Subject: Piezo nanopositioning stage for our microscopes

Hello,

We build microscopes and optical test benches, some of them inside vacuum chambers. We need a single-axis piezo stage that moves a sample or a small mirror along a straight line. We expect to take 300 a year. Precision comes first. This is a premium instrument, though we will compare prices.

We need at least 180 µm of travel at any room temperature from 15 to 35 °C, and a commanded position must hold to 10 nm. Samples with their holder weigh up to 4 N, centred, and may sink the table by no more than 5 µm. Along the travel we need at least 0.08 N/µm. Scans run at full travel and 20 Hz for hours, in air and in vacuum. The vacuum is 1e-5 mbar, after a bake at 70 °C.

There is room for 60 x 60 mm and 17 mm of height, apart from the cable. The stage may weigh 100 g without its cable. Users will knock it and press on it when they change samples, and it must survive that.

It screws down to tapped M2 holes on 30 x 45 mm, which we can only reach from above. Our holders use M1.6 screws on a 15 mm grid, two rows of three. Our controller supplies 0 to 150 V for the piezo and 5 V for the sensor. It reads differential sine, cosine and index signals, and has a 15-pin D-sub socket 0.9 m away.

Regards

# The design

## What 180 µm in 17 mm of height means

A multilayer piezo stack grows by about 0.12 % at 150 V. A 5 x 5 x 20 mm stack gives 24 µm, so 180 µm taken directly would need a stack 150 mm long. The room is 60 mm, so the motion must be amplified. Any amplifier loses stiffness with the square of its ratio, and the brief wants 0.08 N/µm. Those two demands set most of the design.

The other cases are a 4 N load from above, a knock or press of unknown size, and millions of cycles at 20 Hz with no grease in vacuum.

## Choices of layout

| Question | Chosen | Alternative, and why it loses |
|---|---|---|
| Guide | bending leaves | Crossed rollers have friction, which works against 10 nm, and need a lubricant in vacuum |
| Amplifier | symmetrical bridge of four slanted arms | A 9:1 lever on a 4 mm offset needs a 36 mm arm, moves in an arc and tilts the stack's end |
| Frame and amplifier | two pieces, held together by a spring | One piece would force the same metal on leaves and hinges, and needs another way to preload the stack |

The stage has three layers: a 5.5 mm base, a 5.3 mm flexure frame with a 0.5 mm gap under it, and a 3.7 mm top plate. That makes 15 mm. The outline is 52 x 52 mm.

## The angle of the arms

The stack pushes two end blocks apart. The arms straighten and part two middle blocks. One is the anchor, fixed to the base. The other is a round nose that pushes the frame.

The ideal ratio is the cotangent of the arms' slant. At 4.2° it is 13.6, so 24 µm becomes 327 µm before losses.

The nose gives way by three main amounts per newton:

- stack: 13.6² / 49 N/µm = 3.8 µm
- stretch of eight hinges, each carrying 6.8 N per newton: 8 x 6.8² / 57 N/µm = 6.5 µm
- the arms themselves: about 1.2 µm

The sum of 11.5 µm/N means 0.087 N/µm. The leaves, the spring and the bending of the hinges add about 0.017, which makes about 0.1 N/µm.

At 3° the ratio is 19 and the stiffness falls to about 0.06 N/µm, too low. At 8° the ratio is 7.1 and even the ideal travel is only 171 µm. After all losses I expect about 210 µm at 4.2°, an estimate still to be tested.

The hinges are 0.25 mm thick, 2.5 mm long and 5 mm high. Near full stroke each arm pulls about 170 N: 170 / 1.25 mm² = 136 MPa. Bending adds about 30 MPa. Titanium grade 5 yields at 880 MPa, which leaves room for the peak at the roots. A scan swings the stress by about ±50 MPa, against a fatigue strength of about 500 MPa for smooth bars; the life of the wire-cut hinges is still to be tested. In aluminium the hinges would stretch 1.6 times as much, and the stiffness would drop to about 0.077 N/µm, just below target.

## Leaves that are soft one way only

A moving ring hangs on eight leaves from two fixed islands. Each leaf is 0.22 mm thick, 5.3 mm high and 16.5 mm long.

- Along the travel: 8·E·b·t³/L³ = about 7 N/mm, a small part of the drive's stiffness. At 0.5 mm thickness it would be over 80 N/mm, and the leaves would take about half the stroke.
- Downwards: bending and shear give about 390 N/mm a leaf, 3,100 N/mm together. A load of 4 N sinks it by 1.3 µm.

Base, frame and top plate are all aluminium, so warmth does not stretch the leaves or bow the platform.

## Keeping the ceramic squeezed

A piezo stack must not be pulled. A coil spring between the left island and the ring's cross bar holds the bar against the nose. Wire of 0.7 mm, 4.8 mm outside diameter and 6.5 coils give about 4.7 N/mm. Compressed from 13 to 8.5 mm it pushes with 21 N. At zero voltage the bent flexures and the longer spring take about 2 N of that. The arms then slant by 4.5°, so the stack sees 19 x 13 = about 250 N.

An M3 screw in the cross bar meets the nose. It sets where the travel lies and is then locked with epoxy.

## Knocks and presses

Two dowel pins stand in slots of the ring's rails. Each stops the ring one way, 0.18 mm from the middle, while the drive needs about 0.105 mm. Four pads on the base lie 0.08 mm under the ring's corners. At that drop the leaves see about 3·E·b·δ/L² = 335 MPa, against a yield of about 500 MPa.

## Reading the position

A 4 x 5 mm glass scale is glued under the cross bar, near the point where the drive pushes. The encoder board lies in a bay of the base, with 1.8 mm between board and glass for the chip and its optical gap. Its screw holes have 0.2 mm of play each side, so the board slides along the travel until the index lies at mid stroke. A key reaches its screws through the cross bar.

## Pieces and how they are made at 300 a year

Milling suits this number. No tool has to be paid off.

| Piece | Material | Process and what it asks |
|---|---|---|
| Base | aluminium 6061-T6 | milled, lapped; round pocket corners, pads and pin holes from one set-up |
| Flexure frame | aluminium 7075-T6 | milled, drilled, tapped and lapped, then wire-cut; all holes come before the thin leaves |
| Top plate | aluminium 6061-T6 | milled from both sides, lapped |
| Amplifier | titanium grade 5 | milled, stress-relieved, ground, wire-cut, electropolished to remove the recast skin |
| End caps, 2 | aluminium 7075-T6 | milled, lapped to suit each stack |
| Preload spring | stainless spring steel 301 | coiled |
| Sensor board | FR4 | four layers, reflow-soldered |
| Cable clamp, 2 halves | PEEK | milled |

Bought parts are the stack, the scale, the vacuum D-sub plug, the cable, dowel pins, screws and lock washers. Threaded holes go through or have a vent, so they trap little air.

## Order of assembly

1. Press six dowel pins into the base: four locate, two stop.
2. Screw in the sensor board. Solder the cable and clamp it.
3. Glue the caps to the stack. Draw the amplifier's nose out to part its seats, lower the stack in with epoxy and let go.
4. Pin and screw the amplifier to the base. Solder the stack's leads.
5. Fit scale and centring screw to the frame, lower it over its pins and screw the islands down.
6. Insert the spring, set the centring screw through the side of the ring and lock it.
7. Slide the board to the index, tighten it, then screw on the top plate and calibrate.

## Check against the brief

| Target | Verdict |
|---|---|
| 60 x 60 x 17 mm | met: 52 x 52 x 15 mm |
| 100 g without cable | met: 90 g |
| 180 µm at 15 to 35 °C | to be tested: about 210 µm expected |
| 10 nm hold | to be tested, with the controller |
| 0.08 N/µm | to be tested: about 0.1 by hand sum at mid travel and 0.09 near full stroke; the give of caps and end blocks has to be added |
| 4 N sinks under 5 µm | to be tested: 1.3 µm in the leaves, with some twist of ring and islands on top |
| 20 Hz for hours | to be tested: about 8 % of C·V² is lost, 3.2 mW/Hz or 64 mW; in vacuum I estimate the stack warms by 24 K |
| 1e-5 mbar, 70 °C bake | to be tested; designed for 1e-6 mbar and 80 °C |
| Knocks and presses | to be tested; stops in both directions of travel and below, none above yet |
| M2 on 30 x 45 mm, from above | met: 4.4 mm holes through both upper layers |
| M1.6 on a 15 mm grid | met: six threads, and eight more near the edges |
| 15-pin D-sub, 0.9 m away | met: cable of about 1 m |
| Signals and supply | to be tested; the chip's pin order and reading direction need checking against its data sheet before boards are ordered |
| 300 a year | not shown: about six a week suit the chosen processes, but the hours per stage have to be worked out |
| Price | not costed |

Trade-offs and open points that remain:

- Warmth shifts the whole travel by an estimated 1.5 µm/K. Over 20 K that is 30 µm, so only about 180 µm is common to both ends of the range. The stack's own warming in vacuum scans comes on top and must be worked out. We must also ask the buyer whether the 180 µm may shift with temperature.
- A force along the travel bends the cross bar and rails by a few tenths of a micrometre at 5 N, which the sensor does not see. A change of roughly 0.2 N would use up the 10 nm, so we need to know what forces act during a hold; if they change that much, bar and rails must be stiffer.
- Nothing stops a straight pull upwards, which users may give when they change samples. Before release the ring needs a catch above it, or a sum that shows the leaves survive the pull. Until then, the stage must not be lifted by its top plate.
- The position holds only under voltage.
- Continuous scans in vacuum much above 20 Hz would overheat the stack. Faster ones must come in bursts.

design.py (build123d, millimetres) builds the pieces and their assembly, and ends with product, the parts list, where each made piece names the folder of its shop programs. Its other words: bodies: what moves as one, the first standing still; joins: how the copies of a body hold; joints: a tree, each at 0 in the pose drawn; after: joints that move first; stops: copies that meet at the end of a range; springs: their two ends; cables: drawn only; order: each copy with the way it comes from, and how far; show: about six seconds of the product at work; along: threaded on before the wire is fixed; flexes: a piece that bends as the hinge; bends: pressed aside as the other moves; carries: the load of its use; yearly: how many are made in a year; spec: the ratings, loads, sizes and flows of such a product; harnesses: wires and cables with their ends, holds and runs, cut to length.

FILE: design.py
"""Single-axis piezo flexure stage: 210 um of travel along x."""
from math import cos, radians, sin

from build123d import *


# Layers
SIZE, HEIGHT, CORNER, EDGE = 52, 15, 0.6, 0.2
DECK = 5.5
FRAME_Z, FRAME_T, FRAME_SIZE, FRAME_CORNER = 6, 5.3, 51, 1
TOP_Z = FRAME_Z + FRAME_T
TOP_T = HEIGHT - TOP_Z

# Fasteners
M1_6, M2, M3 = 1.6, 2, 3
CLEAR = {M1_6: 1.8, M2: 2.2, M3: 3.2}
PITCH = {M1_6: 0.35, M2: 0.4, M3: 0.5}
FLAT_HEAD, FLAT_HEAD_H = {M1_6: 3, M2: 3.8}, {M1_6: 0.96, M2: 1.2}  # DIN 965 and ISO 14581
CAP_HEAD, HEX_KEY = {M1_6: 3, M2: 3.8}, 1.5  # ISO 4762
WASHER_D, WASHER_BORE, WASHER_T = 3.6, 1.7, 0.3  # DIN 6798 A
HEAD_SUNK, RECESS_D = 0.05, 4
SINK = {d: d + 2 * (height + HEAD_SUNK) for d, height in FLAT_HEAD_H.items()}
RECESS_DEPTH = (SINK[M2] - RECESS_D) / 2
CBORE_D, CBORE_DEPTH = 4.4, 2.3  # for ISO 4762 M2, depth
TOP_SCREW_L, FRAME_SCREW_L, CLAMP_SCREW_L, BOARD_SCREW_L = 8, 8, 5, 3
DOWEL_D, DOWEL_L, DOWEL_Y, DOWEL_Z = 2.5, 8, 8.5, 1.5  # ISO 2338, pressed down to a step
DOWEL_TIGHT, DOWEL_SLIP, DOWEL_PILOT = 2.48, 2.53, 1.9  # reamed in the base and in what it carries


def four(x, y):
    return [(i * x, j * y) for j in (-1, 1) for i in (-1, 1)]


# Top plate
ROW, SCREW_X, MOUNT_X, EDGE_TAP, GRID = 22.5, 21.5, 15, 11, 15
TOP_SCREWS = [(x, y) for y in (-ROW, ROW) for x in (-SCREW_X, 0, SCREW_X)]
MOUNTS = four(MOUNT_X, ROW)
LOAD_TAPS = ([(x, y) for y in (-GRID / 2, GRID / 2) for x in (-GRID, 0, GRID)]
             + four(EDGE_TAP, ROW) + four(ROW, EDGE_TAP))
SLITS = [((-ROW, -EDGE_TAP), (-GRID, -GRID / 2)), ((-ROW, EDGE_TAP), (-GRID, GRID / 2)),
         ((0, GRID / 2), (EDGE_TAP, ROW)), ((GRID, -GRID / 2), (ROW, -EDGE_TAP))]
TOP_VENTS = [((x, y), (x, y / ROW * (SIZE / 2 + 1))) for x, y in TOP_SCREWS + four(EDGE_TAP, ROW)]
SLIT_R, SLIT_DEPTH = 0.5, 0.2  # shallow grooves, depth
RELIEF_L, RELIEF_W, RELIEF_R, RELIEF_DEPTH = 48, 39, 2.2, 0.2  # clears all inside the ring
TAP_DEPTH, CORE_DEPTH, TAP_VENT = 2.4, 3, 0.6  # a vented floor keeps the load's screws off the flexures

# Guide: a moving ring on eight leaves from two fixed islands
RING_X, RING_Y = 23.5, 19  # inside of the ring
LEAF_T, LEAF_XS, ROOT_R = 0.22, (20.8, 22.2), 0.3
ISLAND_X, ISLAND_L, ISLAND_W, TONGUE_W = 18, 4, 21.5, 5
TONGUE_END = LEAF_XS[-1] + LEAF_T / 2
FIX_Y, FIX_T = 4, 3  # place of the screws, and metal under their heads
ISLAND_SCREWS, ISLAND_DOWELS = four(ISLAND_X, FIX_Y), four(ISLAND_X, DOWEL_Y)[:2]
HEAD_POCKETS, HEAD_POCKET = four(16.8, 7), (7.2, 10, 1.6)
BAR_X, BAR_W = -8, 9  # the ring's cross bar
BAR_FACE = BAR_X + BAR_W / 2
TRAVEL, STOP = 0.21, 0.18
STOP_X, STOP_L, STOP_W = 7, 5, 3  # a pin in a slot of each rail catches an overload one way
STOP_PINS = [(STOP_X, -ROW), (STOP_X, ROW)]
STOP_SLOTS = [(STOP_X + side * ((STOP_L - DOWEL_D) / 2 - STOP), side * ROW) for side in (-1, 1)]

# Bridge amplifier, unbent at mid travel: the growing stack straightens its arms, which push the nose to -x
STACK_W, STACK_L, STACK_X = 5, 20, 3.8
STACK_Z = FRAME_Z + STACK_W / 2
ARM_ANGLE, ARM_W, HINGE_T, HINGE_L, HINGE_R = 4.2, 2.2, 0.25, 2.5, 0.5
WAIST_X, NECK_W, EAR_Y, SEAT_Y, BLOCK_END = 4.6, 2, 13.7, 14.5, 18.5
ARM_L = (EAR_Y - NECK_W / 2) / cos(radians(ARM_ANGLE))
BRIDGE_W, NOSE_R = 13.2, 0.9
ANCHOR_X, ANCHOR_L = 9.4, 4.4  # from the stack
ANCHOR_HOLES, ANCHOR_BORES = four(ANCHOR_X, FIX_Y)[1::2], four(ANCHOR_X, DOWEL_Y)[1::2]
FRAME_SCREWS = ISLAND_SCREWS + [(STACK_X + x, y) for x, y in ANCHOR_HOLES]
DOWELS = ISLAND_DOWELS + STOP_PINS + [(STACK_X + x, y) for x, y in ANCHOR_BORES]

# End caps: their lips take the stack's inactive ends, and their growth makes up half of what it lags when warm
CAP_W, CAP_LIP, CAP_PLAY = 6.4, 0.4, 0.05  # as thick as stack and amplifier, so all are bonded lying flat
CAP_L = SEAT_Y - STACK_L / 2  # as fitted; lapped until stack and caps are 0.015 longer than their gap
TAB_Y, TAB_L, TAB_T = -7.5, 2, 0.6  # solder joints on the side electrodes

# Preload: the spring holds the cross bar's screw on the nose with 21 N, which the amplifier makes 250 N on the stack
SPRING_WIRE, SPRING_D, SPRING_COILS, SPRING_FREE = 0.7, 4.8, 6.5, 13
WEB_T, SPRING_ROOM, SPRING_SEAT, HORN_L = 4, 6, 5.4, 1
SPRING_X, WEB_X = ISLAND_L / 2 - ISLAND_X, BAR_FACE - WEB_T
SPRING_L = WEB_X - SPRING_X
CENTRING_L = 6  # ISO 4026 M3; its tail pilots the spring
CENTRING_X = STACK_X - BRIDGE_W / 2 - CENTRING_L

# Base
RIB_W, RIB_TOP, VENT_W, VENT_FLOOR = 14, 5.8, 3, 5.3
PAD_END = ISLAND_X + ISLAND_L / 2 + 0.2
RIB_GAP = (SPRING_X + HORN_L, 10.6)  # clears cross bar and amplifier
CATCH_AT, CATCH_W, CATCH_GAP = 21.5, 4, 0.08  # pads under the ring's corners catch a push from above
BAY_X, BAY_L, BAY_W, BAY_R, LEDGE = -3.5, 23, 35.5, 2.5, 2.5
SUMP_W, SUMP_FLOOR = 24, 1.2
CHANNEL_W = 7

# Sensor: the scale lies against the flank of a groove, flush with the cross bar's face
SCALE_L, SCALE_W, SCALE_T, SCALE_Y = 4, 5, 1.1, -6
SCALE_X = BAR_FACE - SCALE_L / 2
SCALE_GROOVE, SCALE_SUNK = SCALE_W + 0.1, 0.2
GROOVE_Y = SCALE_Y + (SCALE_GROOVE - SCALE_W) / 2
BOARD_L, BOARD_W, BOARD_T, BOARD_R = 18, 35, 0.8, 2.5
BOARD_HOLES, BOARD_HOLE_D = [(0, 15), (0, -15)], 2  # a key reaches them through the cross bar
BOARD_SCREWS = [(SCALE_X + x, y) for x, y in BOARD_HOLES]
BOARD_TOP = LEDGE + BOARD_T
BAY_Y = (BAY_W - BOARD_W) / 2  # the board slides along the front wall until the index lies at mid travel
LEAD_PADS = (-11.5, -11)

# Cable, clamp and plug
CABLE_D, CABLE_Y, CABLE_Z = 1.8, 10, 4
GRIP_D, GRIP_RIB_H, GRIP_RIB_L = 2, 0.2, 2.6  # ribs squeeze the jacket to 1.6
FLARE, FLARE_L = 0.2, 1
CLAMP_L, CLAMP_W, CLAMP_R, CLAMP_PLAY = 5.2, 11, 1.5, 0.1  # two like halves keep the cable off the metal
CLAMP_T = CABLE_Z - LEDGE
CLAMP_X = (CLAMP_L - SIZE) / 2
CLAMP_HOLES = [(0, -3), (0, 3)]
CLAMP_SCREWS = [(CLAMP_X + x, CABLE_Y + y) for x, y in CLAMP_HOLES]
NOTCH = (2 * (CLAMP_L + CLAMP_PLAY), CLAMP_W + 2 * CLAMP_PLAY, CLAMP_R)
CHANNEL_X = BAY_X - BAY_L / 2
CHANNEL = (2 * (CHANNEL_X - CLAMP_X), CHANNEL_W, CLAMP_R)
PLUG_L, PLUG_W, PLUG_T = 34, 39.4, 15
PLUG_AT, PLUG_TURN = (-213, -65, PLUG_T / 2), 230

UP, DOWN = (Align.CENTER, Align.CENTER, Align.MIN), (Align.CENTER, Align.CENTER, Align.MAX)
RIGHT, BACK = (Align.MIN, Align.CENTER), (Align.CENTER, Align.MIN)


def grooves(lines, z):
    """Round cutters along lines at the height z."""
    return [Solid.make_cylinder(SLIT_R, (Vector(b) - Vector(a)).length, Plane((*a, z), z_dir=Vector(b) - Vector(a)))
            for a, b in lines]


def make_base():
    with BuildPart() as base:
        with BuildSketch():
            RectangleRounded(SIZE, SIZE, CORNER)
        extrude(amount=DECK)
        chamfer(base.edges().group_by(Axis.Z)[0], EDGE)
        # The rib's pads carry the islands and the anchor; its ends clear the ring
        with BuildSketch(Plane.XY.offset(DECK)):
            Rectangle(SIZE, RIB_W)
        extrude(amount=RIB_TOP - DECK)
        with BuildSketch(Plane.XY.offset(RIB_TOP)):
            Rectangle(2 * PAD_END, RIB_W)
            Rectangle(2 * TONGUE_END, TONGUE_W)
        extrude(amount=FRAME_Z - RIB_TOP)
        with BuildSketch(Plane.XY.offset(DECK)), Locations((sum(RIB_GAP) / 2, 0)):
            Rectangle(RIB_GAP[1] - RIB_GAP[0], RIB_W)
        extrude(amount=FRAME_Z, mode=Mode.SUBTRACT)
        with BuildSketch(Plane.XY.offset(VENT_FLOOR)), Locations(four(SIZE / 2, FIX_Y)):
            SlotCenterToCenter(SIZE - 2 * ISLAND_X, VENT_W)
        extrude(amount=FRAME_Z, mode=Mode.SUBTRACT)
        with BuildSketch(Plane.XY.offset(DECK)), Locations(four(CATCH_AT, CATCH_AT)):
            Rectangle(CATCH_W, CATCH_W)
        extrude(amount=FRAME_Z - CATCH_GAP - DECK)
        # Board bay, room under the board, cable channel, clamp seat
        for floor, at, size in [(LEDGE, (BAY_X, BAY_Y), (BAY_L, BAY_W, BAY_R)),
                                (SUMP_FLOOR, (BAY_X, 0), (BAY_L, SUMP_W, BAY_R)),
                                (LEDGE, (CHANNEL_X, CABLE_Y), CHANNEL),
                                (LEDGE, (-SIZE / 2, CABLE_Y), NOTCH)]:
            with BuildSketch(Plane.XY.offset(floor)), Locations(at):
                RectangleRounded(*size)
            extrude(amount=FRAME_Z, mode=Mode.SUBTRACT)
        # Mounting holes for ISO 4762 M2 on 30 x 45
        with Locations(Plane.XY.offset(DECK)), Locations(MOUNTS):
            CounterBoreHole(CLEAR[M2] / 2, CBORE_D / 2, CBORE_DEPTH)
        with Locations(FRAME_SCREWS):
            Hole(M2 / 2)
        with Locations(Plane.XY.offset(DECK)), Locations(DOWELS):
            CounterBoreHole(DOWEL_PILOT / 2, DOWEL_TIGHT / 2, DECK - DOWEL_Z)
        with Locations(BOARD_SCREWS + CLAMP_SCREWS):
            Hole(M1_6 / 2)
    return base.part


def make_top_plate():
    with BuildPart() as plate:
        with BuildSketch():
            RectangleRounded(SIZE, SIZE, CORNER)
        extrude(amount=TOP_T)
        chamfer(plate.edges().group_by(Axis.Z)[-1], EDGE)
        with BuildSketch():
            RectangleRounded(RELIEF_L, RELIEF_W, RELIEF_R)
        extrude(amount=RELIEF_DEPTH, mode=Mode.SUBTRACT)
        with Locations(Plane.XY.offset(TOP_T)):
            with Locations(TOP_SCREWS):
                Hole(RECESS_D / 2, RECESS_DEPTH)
                with Locations((0, 0, -RECESS_DEPTH)):
                    CounterSinkHole(CLEAR[M2] / 2, RECESS_D / 2, counter_sink_angle=90)
            with Locations(MOUNTS):
                Hole(CBORE_D / 2)
            with Locations(LOAD_TAPS):  # ISO metric M1.6 for the load
                Hole(M1_6 / 2, TAP_DEPTH)
                CounterBoreHole(TAP_VENT / 2, (M1_6 - PITCH[M1_6]) / 2, CORE_DEPTH)
        add(grooves(SLITS, TOP_T - SLIT_DEPTH + SLIT_R), mode=Mode.SUBTRACT)
        add(grooves(TOP_VENTS, SLIT_DEPTH - SLIT_R), mode=Mode.SUBTRACT)
    return plate.part


def frame_windows():
    """What the wire takes out of the flexure frame, before its corners are rounded."""
    with BuildSketch() as guide:
        with Locations((ISLAND_X, 0)):
            Rectangle(ISLAND_L, ISLAND_W)
            Rectangle(TONGUE_END - ISLAND_X, TONGUE_W, align=RIGHT)
        with Locations([(x, 0) for x in LEAF_XS]):
            Rectangle(LEAF_T, 2 * RING_Y)
        mirror(about=Plane.YZ)
        with Locations((BAR_X, 0)):
            Rectangle(BAR_W, 2 * RING_Y)
        # The spring lies between two horns of the left island and in a notch of the cross bar
        with Locations((SPRING_X, 0)):
            Rectangle(SPRING_L, SPRING_ROOM, align=RIGHT, mode=Mode.SUBTRACT)
            Rectangle(HORN_L, 2 * FIX_Y, align=RIGHT)
            Rectangle(HORN_L, SPRING_SEAT, align=RIGHT, mode=Mode.SUBTRACT)
    with BuildSketch() as windows:
        Rectangle(2 * RING_X, 2 * RING_Y)
        add(guide.sketch, mode=Mode.SUBTRACT)
    return windows.sketch


def make_flexure_frame():
    """Ring and cross bar move, the islands are fixed, the leaves bend; it grows with base and top plate."""
    with BuildPart() as frame:
        with BuildSketch():
            RectangleRounded(FRAME_SIZE, FRAME_SIZE, FRAME_CORNER)
        extrude(amount=FRAME_T)
        for outline in frame_windows().faces():
            with BuildSketch() as window:
                add(outline)
                fillet(window.vertices(), ROOT_R)
            extrude(amount=FRAME_T, mode=Mode.SUBTRACT)
        with Locations(MOUNTS):
            Hole(CBORE_D / 2)
        with Locations(TOP_SCREWS):
            Hole(M2 / 2)
        # The islands are sunk to take their screw heads
        with BuildSketch(Plane.XY.offset(FIX_T)), Locations(HEAD_POCKETS):
            RectangleRounded(*HEAD_POCKET)
        extrude(amount=FRAME_T, mode=Mode.SUBTRACT)
        with Locations(ISLAND_SCREWS + BOARD_SCREWS):
            Hole(CLEAR[M2] / 2)
        with BuildSketch(), Locations(STOP_SLOTS):
            SlotOverall(STOP_L, STOP_W)
        extrude(amount=FRAME_T, mode=Mode.SUBTRACT)
        with Locations(ISLAND_DOWELS):
            Hole(DOWEL_SLIP / 2)
        with BuildSketch(), Locations((BAR_X, GROOVE_Y)):
            Rectangle(BAR_W, SCALE_GROOVE)
        extrude(amount=SCALE_SUNK, mode=Mode.SUBTRACT)
        # Tap and key reach the centring screw's thread through the ring and the left island
        with Locations(Plane((-FRAME_SIZE / 2, 0, STACK_Z - FRAME_Z), z_dir=(-1, 0, 0))):
            CounterBoreHole(M3 / 2, CLEAR[M3] / 2, FRAME_SIZE / 2 + SPRING_X, FRAME_SIZE / 2 + BAR_FACE)
    return frame.part


def bridge_outlines():
    """The amplifier's outer and inner outline, as corners (x, y, radius)."""
    with BuildSketch() as bridge:
        with Locations(Location((WAIST_X, NECK_W / 2), -ARM_ANGLE) * Pos(0, ARM_L / 2)):
            Rectangle(HINGE_T, ARM_L + HINGE_T)
            Rectangle(ARM_W, ARM_L - 2 * HINGE_L)
        mirror(about=Plane.YZ)
        with Locations((0, EAR_Y)):
            Rectangle(BRIDGE_W, BLOCK_END - EAR_Y, align=BACK)
            Rectangle(CAP_W + CAP_PLAY, SEAT_Y - EAR_Y, align=BACK, mode=Mode.SUBTRACT)
        mirror(about=Plane.XZ)
        with Locations((-BRIDGE_W / 2, 0)):
            Rectangle(BRIDGE_W / 2 + ANCHOR_X, NECK_W, align=RIGHT)
        Rectangle(2 * WAIST_X - ARM_W, NECK_W, mode=Mode.SUBTRACT)
        with Locations((ANCHOR_X, 0)):
            Rectangle(ANCHOR_L, ISLAND_W)
    roots = [Vector(end) for edge in bridge.edges() if abs(edge.length - HINGE_L) < 0.05 for end in edge.vertices()]
    nose = [Vector(end) for end in bridge.edges().group_by(Axis.X)[0].sort_by(Axis.Y)[1].vertices()]
    return [[(p.X, p.Y, HINGE_R if p in roots else NOSE_R if p in nose else ROOT_R)
             for p in (edge.position_at(0) for edge in wire.order_edges())]
            for wire in (bridge.face().outer_wire(), *bridge.face().inner_wires())]


def make_amplifier():
    with BuildPart() as amplifier:
        with BuildSketch():
            for corners, mode in zip(bridge_outlines(), (Mode.ADD, Mode.SUBTRACT)):
                with BuildLine():
                    FilletPolyline(*[c[:2] for c in corners], radius=[c[2] for c in corners], close=True)
                make_face(mode=mode)
        extrude(amount=STACK_W)
        with BuildSketch(Plane.XY.offset(FIX_T)), Locations((ANCHOR_X, 0)):
            Rectangle(ANCHOR_L + 2 * ROOT_R, ISLAND_W)
        extrude(amount=STACK_W, mode=Mode.SUBTRACT)
        with Locations(ANCHOR_HOLES):
            Hole(CLEAR[M2] / 2)
        with Locations(ANCHOR_BORES):
            Hole(DOWEL_SLIP / 2)
    return amplifier.part


def make_end_cap():
    with BuildPart() as cap:
        Box(CAP_W, STACK_W, CAP_L + CAP_LIP, align=UP)
        chamfer(cap.edges().group_by(Axis.Z)[0].filter_by(Axis.Y), ROOT_R)
        with Locations((0, 0, CAP_L)):
            Box(STACK_W + CAP_PLAY, STACK_W, CAP_LIP, align=UP, mode=Mode.SUBTRACT)
    return cap.part


def make_preload_spring():
    with BuildPart() as spring:
        Cylinder(SPRING_D / 2, SPRING_L, align=UP)
        Hole(SPRING_D / 2 - SPRING_WIRE)
    return spring.part


def make_sensor_board():
    with BuildPart() as board:
        with BuildSketch():
            RectangleRounded(BOARD_L, BOARD_W, BOARD_R)
        extrude(amount=BOARD_T)
        with Locations(BOARD_HOLES):
            Hole(BOARD_HOLE_D / 2)
    return board.part


def make_cable_clamp():
    mouth = GRIP_D / 2 + FLARE
    with BuildPart() as clamp:
        with BuildSketch():
            RectangleRounded(CLAMP_L, CLAMP_W, CLAMP_R)
        extrude(amount=CLAMP_T)
        with BuildSketch():
            with GridLocations(GRIP_RIB_L + CLAMP_L, 0, 2, 1):
                SlotCenterToCenter(CLAMP_L, GRIP_D)
            with PolarLocations(CLAMP_L / 2, 2):
                Polygon((0, -mouth), (0, mouth), (-FLARE_L, GRIP_D / 2), (-FLARE_L, -GRIP_D / 2), align=None)
            split(bisect_by=Plane.XZ)
        revolve(axis=Axis.X, mode=Mode.SUBTRACT)
        with Locations((0, 0, -GRIP_RIB_H)):
            Cylinder(GRIP_D / 2, CLAMP_L, rotation=(0, 90, 0), mode=Mode.SUBTRACT)
        with Locations(Plane.XY.offset(CLAMP_T)), Locations(CLAMP_HOLES):
            CounterSinkHole(CLEAR[M1_6] / 2, SINK[M1_6] / 2, counter_sink_angle=90)
    return clamp.part


# Bought parts
def make_piezo_stack():
    with BuildPart() as stack:
        Box(STACK_W, STACK_L, STACK_W)
        with Locations((0, TAB_Y)):
            Box(STACK_W + 2 * TAB_T, TAB_L, TAB_L)
    return stack.part


def make_scale():
    with BuildPart() as glass:
        Box(SCALE_L, SCALE_W, SCALE_T, align=DOWN)
    return glass.part


def make_dowel_pin():
    with BuildPart() as pin:
        Cylinder(DOWEL_D / 2, DOWEL_L, align=UP)
        chamfer(pin.edges().filter_by(GeomType.CIRCLE), EDGE)
    return pin.part


def make_countersunk_screw(d, length):
    r, head = FLAT_HEAD[d] / 2, FLAT_HEAD_H[d]
    with BuildPart() as screw:
        with BuildSketch(Plane.XZ):
            Polygon((0, 0), (0, -length), (d / 2 - EDGE, -length), (d / 2, EDGE - length),
                    (d / 2, -head), (r, r - d / 2 - head), (r, 0), align=None)
        revolve(axis=Axis.Z)
        with BuildSketch():  # six-lobed socket
            Circle(0.44 * d)
            with PolarLocations(0.48 * d, 6):
                Circle(0.16 * d, mode=Mode.SUBTRACT)
        extrude(amount=-0.35 * d, mode=Mode.SUBTRACT)
    return screw.part


def make_cap_screw(d, length):
    with BuildPart() as screw:
        Cylinder(CAP_HEAD[d] / 2, d, align=UP)
        Cylinder(d / 2, length, align=DOWN)
        rims = screw.edges().filter_by(GeomType.CIRCLE).sort_by(Axis.Z)
        chamfer([rims[0], rims[-1]], EDGE)
        with BuildSketch(Plane.XY.offset(d)):
            RegularPolygon(HEX_KEY / 2, 6, major_radius=False)
        extrude(amount=-d / 2, mode=Mode.SUBTRACT)
    return screw.part


def make_lock_washer():
    with BuildPart() as washer:
        with BuildSketch():
            Circle(WASHER_D / 2)
            Circle(WASHER_BORE / 2, mode=Mode.SUBTRACT)
            with PolarLocations(WASHER_D / 2, 9):  # the teeth are drawn pressed flat
                Rectangle(1, 0.15, mode=Mode.SUBTRACT)
        extrude(amount=WASHER_T)
    return washer.part


def make_centring_screw():
    with BuildPart() as screw:
        Cylinder(M3 / 2, CENTRING_L, align=DOWN)
        chamfer(screw.edges().filter_by(GeomType.CIRCLE), PITCH[M3])
        with BuildSketch():
            RegularPolygon(HEX_KEY / 2, 6, major_radius=False)
        extrude(amount=-2, mode=Mode.SUBTRACT)
    return screw.part


def make_plug():
    """IEC 60807-3 D-sub plug of 15 pins in its hood; the cable enters at the origin."""
    with BuildPart() as plug:
        with BuildSketch():
            Polygon((0, 0), (PLUG_L, 0), (PLUG_L, PLUG_W / 2), (PLUG_L - 7, PLUG_W / 2),
                    (PLUG_L - 7, 13.5), (14, 13.5), (0, 6), align=None)
            mirror(about=Plane.XZ)
        extrude(amount=PLUG_T / 2, both=True)
        fillet(plug.edges(), 1)
        mouth = Plane.YZ.offset(PLUG_L)
        with BuildSketch(mouth) as shell:
            Trapezoid(26.9, 9.2, 80)
            fillet(shell.vertices(), 2.6)
            offset(amount=-0.4, mode=Mode.SUBTRACT)
            for count, row in [(8, -1.42), (7, 1.42)]:
                with Locations((0, row)), GridLocations(2.74, 0, count, 1):
                    Circle(0.5)
            with GridLocations(33.3, 0, 2, 1):
                Circle(1.4)
        extrude(amount=6)
        with BuildSketch(mouth.offset(-7)), GridLocations(33.3, 0, 2, 1):
            Circle(2.1)
        extrude(amount=-10)
    return plug.part


if __name__ == "__main__":
    dowel, clamp, washer, cap = make_dowel_pin(), make_cable_clamp(), make_lock_washer(), make_end_cap()
    top_screw, clamp_screw = make_countersunk_screw(M2, TOP_SCREW_L), make_countersunk_screw(M1_6, CLAMP_SCREW_L)
    frame_screw, board_screw = make_cap_screw(M2, FRAME_SCREW_L), make_cap_screw(M1_6, BOARD_SCREW_L)
    assembly = Compound(children=[
        Location((0, 0, 0)) * make_base(),  # Base-1
        Location((0, 0, FRAME_Z)) * make_flexure_frame(),  # Flexure frame-1
        Location((0, 0, TOP_Z)) * make_top_plate(),  # Top plate-1
        Location((STACK_X, 0, FRAME_Z)) * make_amplifier(),  # Amplifier-1
        Location((STACK_X, 0, STACK_Z)) * make_piezo_stack(),  # Piezo stack-1
        *[Location((STACK_X, side * SEAT_Y, STACK_Z), (side * 90, 0, 0)) * cap for side in (-1, 1)],  # End cap
        Location((SPRING_X, 0, STACK_Z), (0, 90, 0)) * make_preload_spring(),  # Preload spring-1
        Location((CENTRING_X, 0, STACK_Z), (0, -90, 0)) * make_centring_screw(),  # Centring screw-1
        Location((SCALE_X, SCALE_Y, FRAME_Z + SCALE_SUNK)) * make_scale(),  # Scale-1
        Location((SCALE_X, 0, LEDGE)) * make_sensor_board(),  # Sensor board-1
        Location((CLAMP_X, CABLE_Y, CABLE_Z), (180, 0, 0)) * clamp,  # Cable clamp-1
        Location((CLAMP_X, CABLE_Y, CABLE_Z)) * clamp,  # Cable clamp-2
        Location(PLUG_AT, (0, 0, PLUG_TURN)) * make_plug(),  # Plug-1
        *[Location((*at, DOWEL_Z)) * dowel for at in DOWELS],  # Dowel pin
        *[Location((*at, HEIGHT - HEAD_SUNK)) * top_screw for at in TOP_SCREWS],  # Top screw
        *[Location((*at, FRAME_Z + FIX_T)) * frame_screw for at in FRAME_SCREWS],  # Frame screw
        *[Location((*at, BOARD_TOP)) * washer for at in BOARD_SCREWS],  # Lock washer
        *[Location((*at, BOARD_TOP + WASHER_T)) * board_screw for at in BOARD_SCREWS],  # Board screw
        *[Location((*at, CABLE_Z + CLAMP_T - HEAD_SUNK)) * clamp_screw for at in CLAMP_SCREWS],  # Clamp screw
    ])


def copies(name, count):
    return [f"{name}-{i + 1}" for i in range(count)]


def thread(d, start, end):
    return [{"male": True, "d": d, "pitch": PITCH[d], "from": [0, 0, start], "to": [0, 0, end]}]


ABOVE, BELOW = [0, 0, 1], [0, 0, -1]
LEAD_Z, LEAD_OFFSET = STACK_Z - TAB_L / 2, (STACK_W + TAB_T) / 2
PLUG_OUT = [-cos(radians(PLUG_TURN)), -sin(radians(PLUG_TURN)), 0]
COIL_AT, COIL_R, COIL_RISE = (-168, -57), 32, 2  # the spare length of the 1 m cable
CABLE_WAY = [[-52, 10, 3], [-90, 7, 3], [-120, 1, 3], [-150, -12, 2]] + [
    [COIL_AT[0] + COIL_R * cos(radians(a)), COIL_AT[1] + COIL_R * sin(radians(a)), 0.5 + COIL_RISE * a / 360]
    for a in range(120, 1600, 30)]
# The drive runs in a coaxial core inside its own return; signals and supply run in twisted pairs
CORES = [["PZ", "1", "1", "red", 0.1], ["PZ_RET", "2", "9", "black", 0.1],  # net, board pad, plug pin, colour, amps
         ["SIN+", "3", "4", "blue", 0.001], ["SIN-", "4", "11", "white", 0.001],
         ["COS+", "5", "5", "green", 0.001], ["COS-", "6", "12", "yellow", 0.001],
         ["REF+", "7", "6", "violet", 0.001], ["REF-", "8", "13", "pink", 0.001],
         ["+5V", "9", "8", "orange", 0.04], ["GND", "10", "7", "brown", 0.04],
         ["SCREEN", "11", "15", "grey", 0]]  # the braid: it earths the base, and also goes to the plug's shell
STAGE_GRAMS, PLUG_GRAMS = 90, 25

product = {
    "name": "Piezo linear nanopositioning stage",
    "yearly": 300,
    "pieces": {
        "Base": {"folder": "base", "material": "aluminium 6061-T6", "finish": "aluminium"},
        "Flexure frame": {"folder": "flexure_frame", "material": "aluminium 7075-T6", "finish": "#6e5a42 anodised"},
        "Top plate": {"folder": "top_plate", "material": "aluminium 6061-T6", "finish": "aluminium"},
        "Amplifier": {"folder": "amplifier", "material": "titanium grade 5", "finish": "titanium"},
        "End cap": {"folder": "end_cap", "material": "aluminium 7075-T6", "finish": "aluminium"},
        "Preload spring": {"folder": "preload_spring", "material": "stainless spring steel 301", "finish": "stainless steel"},
        "Sensor board": {"folder": "sensor_board", "material": "FR4", "finish": "green plastic"},
        "Cable clamp": {"folder": "cable_clamp", "material": "PEEK", "finish": "#c2b59b plastic"},
        "Piezo stack": {"bought": "multilayer piezo stack 5 x 5 x 20, 150 V, 24 um, 49 N/um, 1.8 uF, 0.08 W, "
                                  "with insulating ends of 1 mm and two leads",
                        "material": "ceramic PZT", "finish": "#2f6b4a paint", "grams": 4},
        "Scale": {"bought": "reflective glass encoder scale 4 x 5 x 1.1, 80 um pitch, with index mark",
                  "material": "glass", "finish": "chrome", "grams": 0.04},
        "Plug": {"bought": "D-sub 15 vacuum plug with PEEK insulator, solder cups and vented aluminium hood",
                 "finish": "aluminium", "grams": PLUG_GRAMS},
        "Dowel pin": {"bought": "ISO2338 2.5x8", "finish": "stainless steel"},
        "Frame screw": {"bought": "ISO4762 M2x8", "finish": "stainless steel"},
        "Board screw": {"bought": "ISO4762 M1.6x3", "finish": "stainless steel"},
        "Top screw": {"bought": "countersunk screw ISO 14581 M2x8 A4", "material": "stainless steel 316",
                      "finish": "stainless steel", "threads": thread(M2, -FLAT_HEAD_H[M2], -TOP_SCREW_L)},
        "Clamp screw": {"bought": "countersunk screw DIN 965 M1.6x5 A4, six-lobed", "material": "stainless steel 316",
                        "finish": "stainless steel", "threads": thread(M1_6, -FLAT_HEAD_H[M1_6], -CLAMP_SCREW_L)},
        "Centring screw": {"bought": "ISO4026 M3x6", "finish": "stainless steel"},
        "Lock washer": {"bought": "serrated lock washer DIN 6798 A 1.7", "material": "stainless spring steel 301",
                        "finish": "stainless steel"},
    },
    # The frame's islands stand still, the amplifier's nose follows the platform, the stack goes half as far
    "bodies": {"base": ["Base-1"],
               "platform": ["Top plate-1", "Flexure frame-1", "Scale-1", "Centring screw-1", *copies("Top screw", 6)]},
    "joins": [*[[pin, "Base-1", "press"] for pin in copies("Dowel pin", 6)],
              *[[cap, other, "glue"] for cap in copies("End cap", 2) for other in ("Piezo stack-1", "Amplifier-1")],
              ["Centring screw-1", "Flexure frame-1", "glue"],  # epoxy locks the thread
              ["Scale-1", "Flexure frame-1", "glue"]],
    # Nothing slides: the leaves bend. The stack drives TRAVEL; only an overload reaches the stops
    "joints": [{"name": "scan", "type": "slide", "on": "base", "moves": "platform", "at": [0, 0, STACK_Z],
                "axis": [1, 0, 0], "range": [-STOP, STOP], "flexes": "Flexure frame-1"}],
    "stops": [{"joint": "scan", "at": -STOP, "between": ["Flexure frame-1", "Dowel pin-3"]},
              {"joint": "scan", "at": STOP, "between": ["Flexure frame-1", "Dowel pin-4"]}],
    "bends": [["Amplifier-1", "Centring screw-1"]],
    "springs": [{"copy": "Preload spring-1", "from": ["base", [SPRING_X, 0, STACK_Z]],
                 "to": ["platform", [WEB_X, 0, STACK_Z]]}],
    "order": [
        {"put": ["Base-1"]},
        {"put": copies("Dowel pin", 6), "from": ABOVE, "travel": 10},
        {"put": ["Sensor board-1"], "from": ABOVE, "travel": 15},
        {"put": copies("Lock washer", 2), "from": ABOVE, "travel": 15},
        {"put": copies("Board screw", 2), "from": ABOVE, "travel": 15},
        {"put": ["Cable clamp-1"], "from": ABOVE, "travel": 15},
        {"put": ["Plug-1"], "from": ABOVE, "travel": 20},
        {"put": ["Cable clamp-2"], "from": ABOVE, "travel": 15},
        {"put": copies("Clamp screw", 2), "from": ABOVE, "travel": 15},
        {"group": "drive", "steps": [
            {"put": ["Amplifier-1"]},
            {"group": "stack", "steps": [
                {"put": ["Piezo stack-1"]},
                {"put": ["End cap-1"], "from": [0, -1, 0], "travel": 5},
                {"put": ["End cap-2"], "from": [0, 1, 0], "travel": 5}]},
            {"put": ["@stack"], "from": ABOVE, "travel": 10}]},  # the nose is drawn out by 0.5, which parts the seats
        {"put": ["@drive"], "from": ABOVE, "travel": 15},
        {"put": ["Frame screw-5", "Frame screw-6"], "from": ABOVE, "travel": 15},
        {"group": "guide", "steps": [
            {"put": ["Flexure frame-1"]},
            {"put": ["Centring screw-1"], "from": [-1, 0, 0], "travel": 25},  # a turn short, so that it passes the nose
            {"put": ["Scale-1"], "from": BELOW, "travel": 5}]},
        {"put": ["@guide"], "from": ABOVE, "travel": 15},
        {"put": copies("Frame screw", 4), "from": ABOVE, "travel": 15},
        # With no voltage, the centring screw then lifts the ring 0.07 off the stop that the spring holds it on
        {"put": ["Preload spring-1"], "from": ABOVE, "travel": 10},
        {"put": ["Top plate-1"], "from": ABOVE, "travel": 10},
        {"put": copies("Top screw", 6), "from": ABOVE, "travel": 12}],
    "show": [{"move": {"scan": TRAVEL / 2}, "seconds": 1}, {"move": {"scan": -TRAVEL / 2}, "seconds": 2},
             {"move": {"scan": TRAVEL / 2}, "seconds": 2}, {"move": {"scan": 0}, "seconds": 1}],
    "carries": [{"on": ["Top plate-1"], "newtons": 5}],
    "harnesses": [
        {"name": "Stage cable", "after": "Plug-1",
         "ends": {"pads": {"board": "Sensor board-1", "ref": "J1", "by": "solder", "out": [-1, 0, 0.1]},
                  "plug": {"on": "Plug-1", "drawn": "Plug-1", "by": "D-sub 15", "at": PLUG_AT, "out": PLUG_OUT}},
         "holds": {"clamp": {"by": "Cable clamp-2", "at": [CLAMP_X, CABLE_Y, CABLE_Z], "along": [-1, 0, 0],
                             "after": "Cable clamp-2"}},
         "runs": [["pads", 12.3, "clamp", 1050, *CABLE_WAY, "plug"]],
         "cables": [{"kind": "10x0.014 screened cable white PTFE, four twisted pairs and a screened drive core",
                     "d": CABLE_D, "from": "pads", "to": "plug", "cores": CORES}]},
        {"name": "Stack leads", "after": "@drive",
         "ends": {"stack": {"on": "Piezo stack-1", "by": "lead", "at": [STACK_X, TAB_Y, LEAD_Z], "out": BELOW,
                            "pins": {"1": [STACK_X - LEAD_OFFSET, TAB_Y, LEAD_Z],
                                     "2": [STACK_X + LEAD_OFFSET, TAB_Y, LEAD_Z]}},
                  "pads": {"board": "Sensor board-1", "ref": "J2", "by": "solder", "out": [1, 0, 0.2]}},
         "holds": {"dab": {"by": "glue", "on": "Sensor board-1", "at": [BAR_FACE, LEAD_PADS[1], BOARD_TOP + 0.8],
                           "along": [-1, 0, 0]}},
         "runs": [["stack", 11, "dab", 7.1, "pads"]],
         "wires": [["PZ", "stack.1", "pads.1", "AWG32 red PTFE", 0.1],
                   ["PZ_RET", "stack.2", "pads.2", "AWG32 black PTFE", 0.1]]}],
    # The controller gives 0 to 150 V DC to the stack and 5 V to the sensor; there is no mains
    # The stack loses 3.2 mW a hertz at full stroke: in vacuum it scans to 25 Hz without end, faster in bursts only
    "spec": {"size": [None, None, HEIGHT], "grams": STAGE_GRAMS + PLUG_GRAMS, "volts": 150, "watts": 0.28,
             "range_c": [10, 40], "mbar": 1e-6, "bake_c": 80,
             # The vacuum option: stage, screws and cable stand inside, and the plug goes on the chamber's feedthrough
             "vacuum": ["Base-1", "Flexure frame-1", "Top plate-1", "Amplifier-1", "Piezo stack-1", "Preload spring-1",
                        "Scale-1", "Sensor board-1", "Plug-1", *copies("End cap", 2), *copies("Cable clamp", 2)],
             # The motor is the stack; its force beyond the spring's is 20 N blocked, nil at full stroke
             "work": [{"drive": "scan", "by": "motor", "out": "scan", "travel": TRAVEL, "newtons": 5, "rated": 20}],
             "mates": [["Top plate-1", "M1.6"], ["Base-1", "holes 30 x 45"], ["Plug-1", "D-sub 15"]],
             "loads": [{"on": "Top plate-1", "newtons": 5, "way": BELOW, "at": [0, 0, HEIGHT]}]},
}
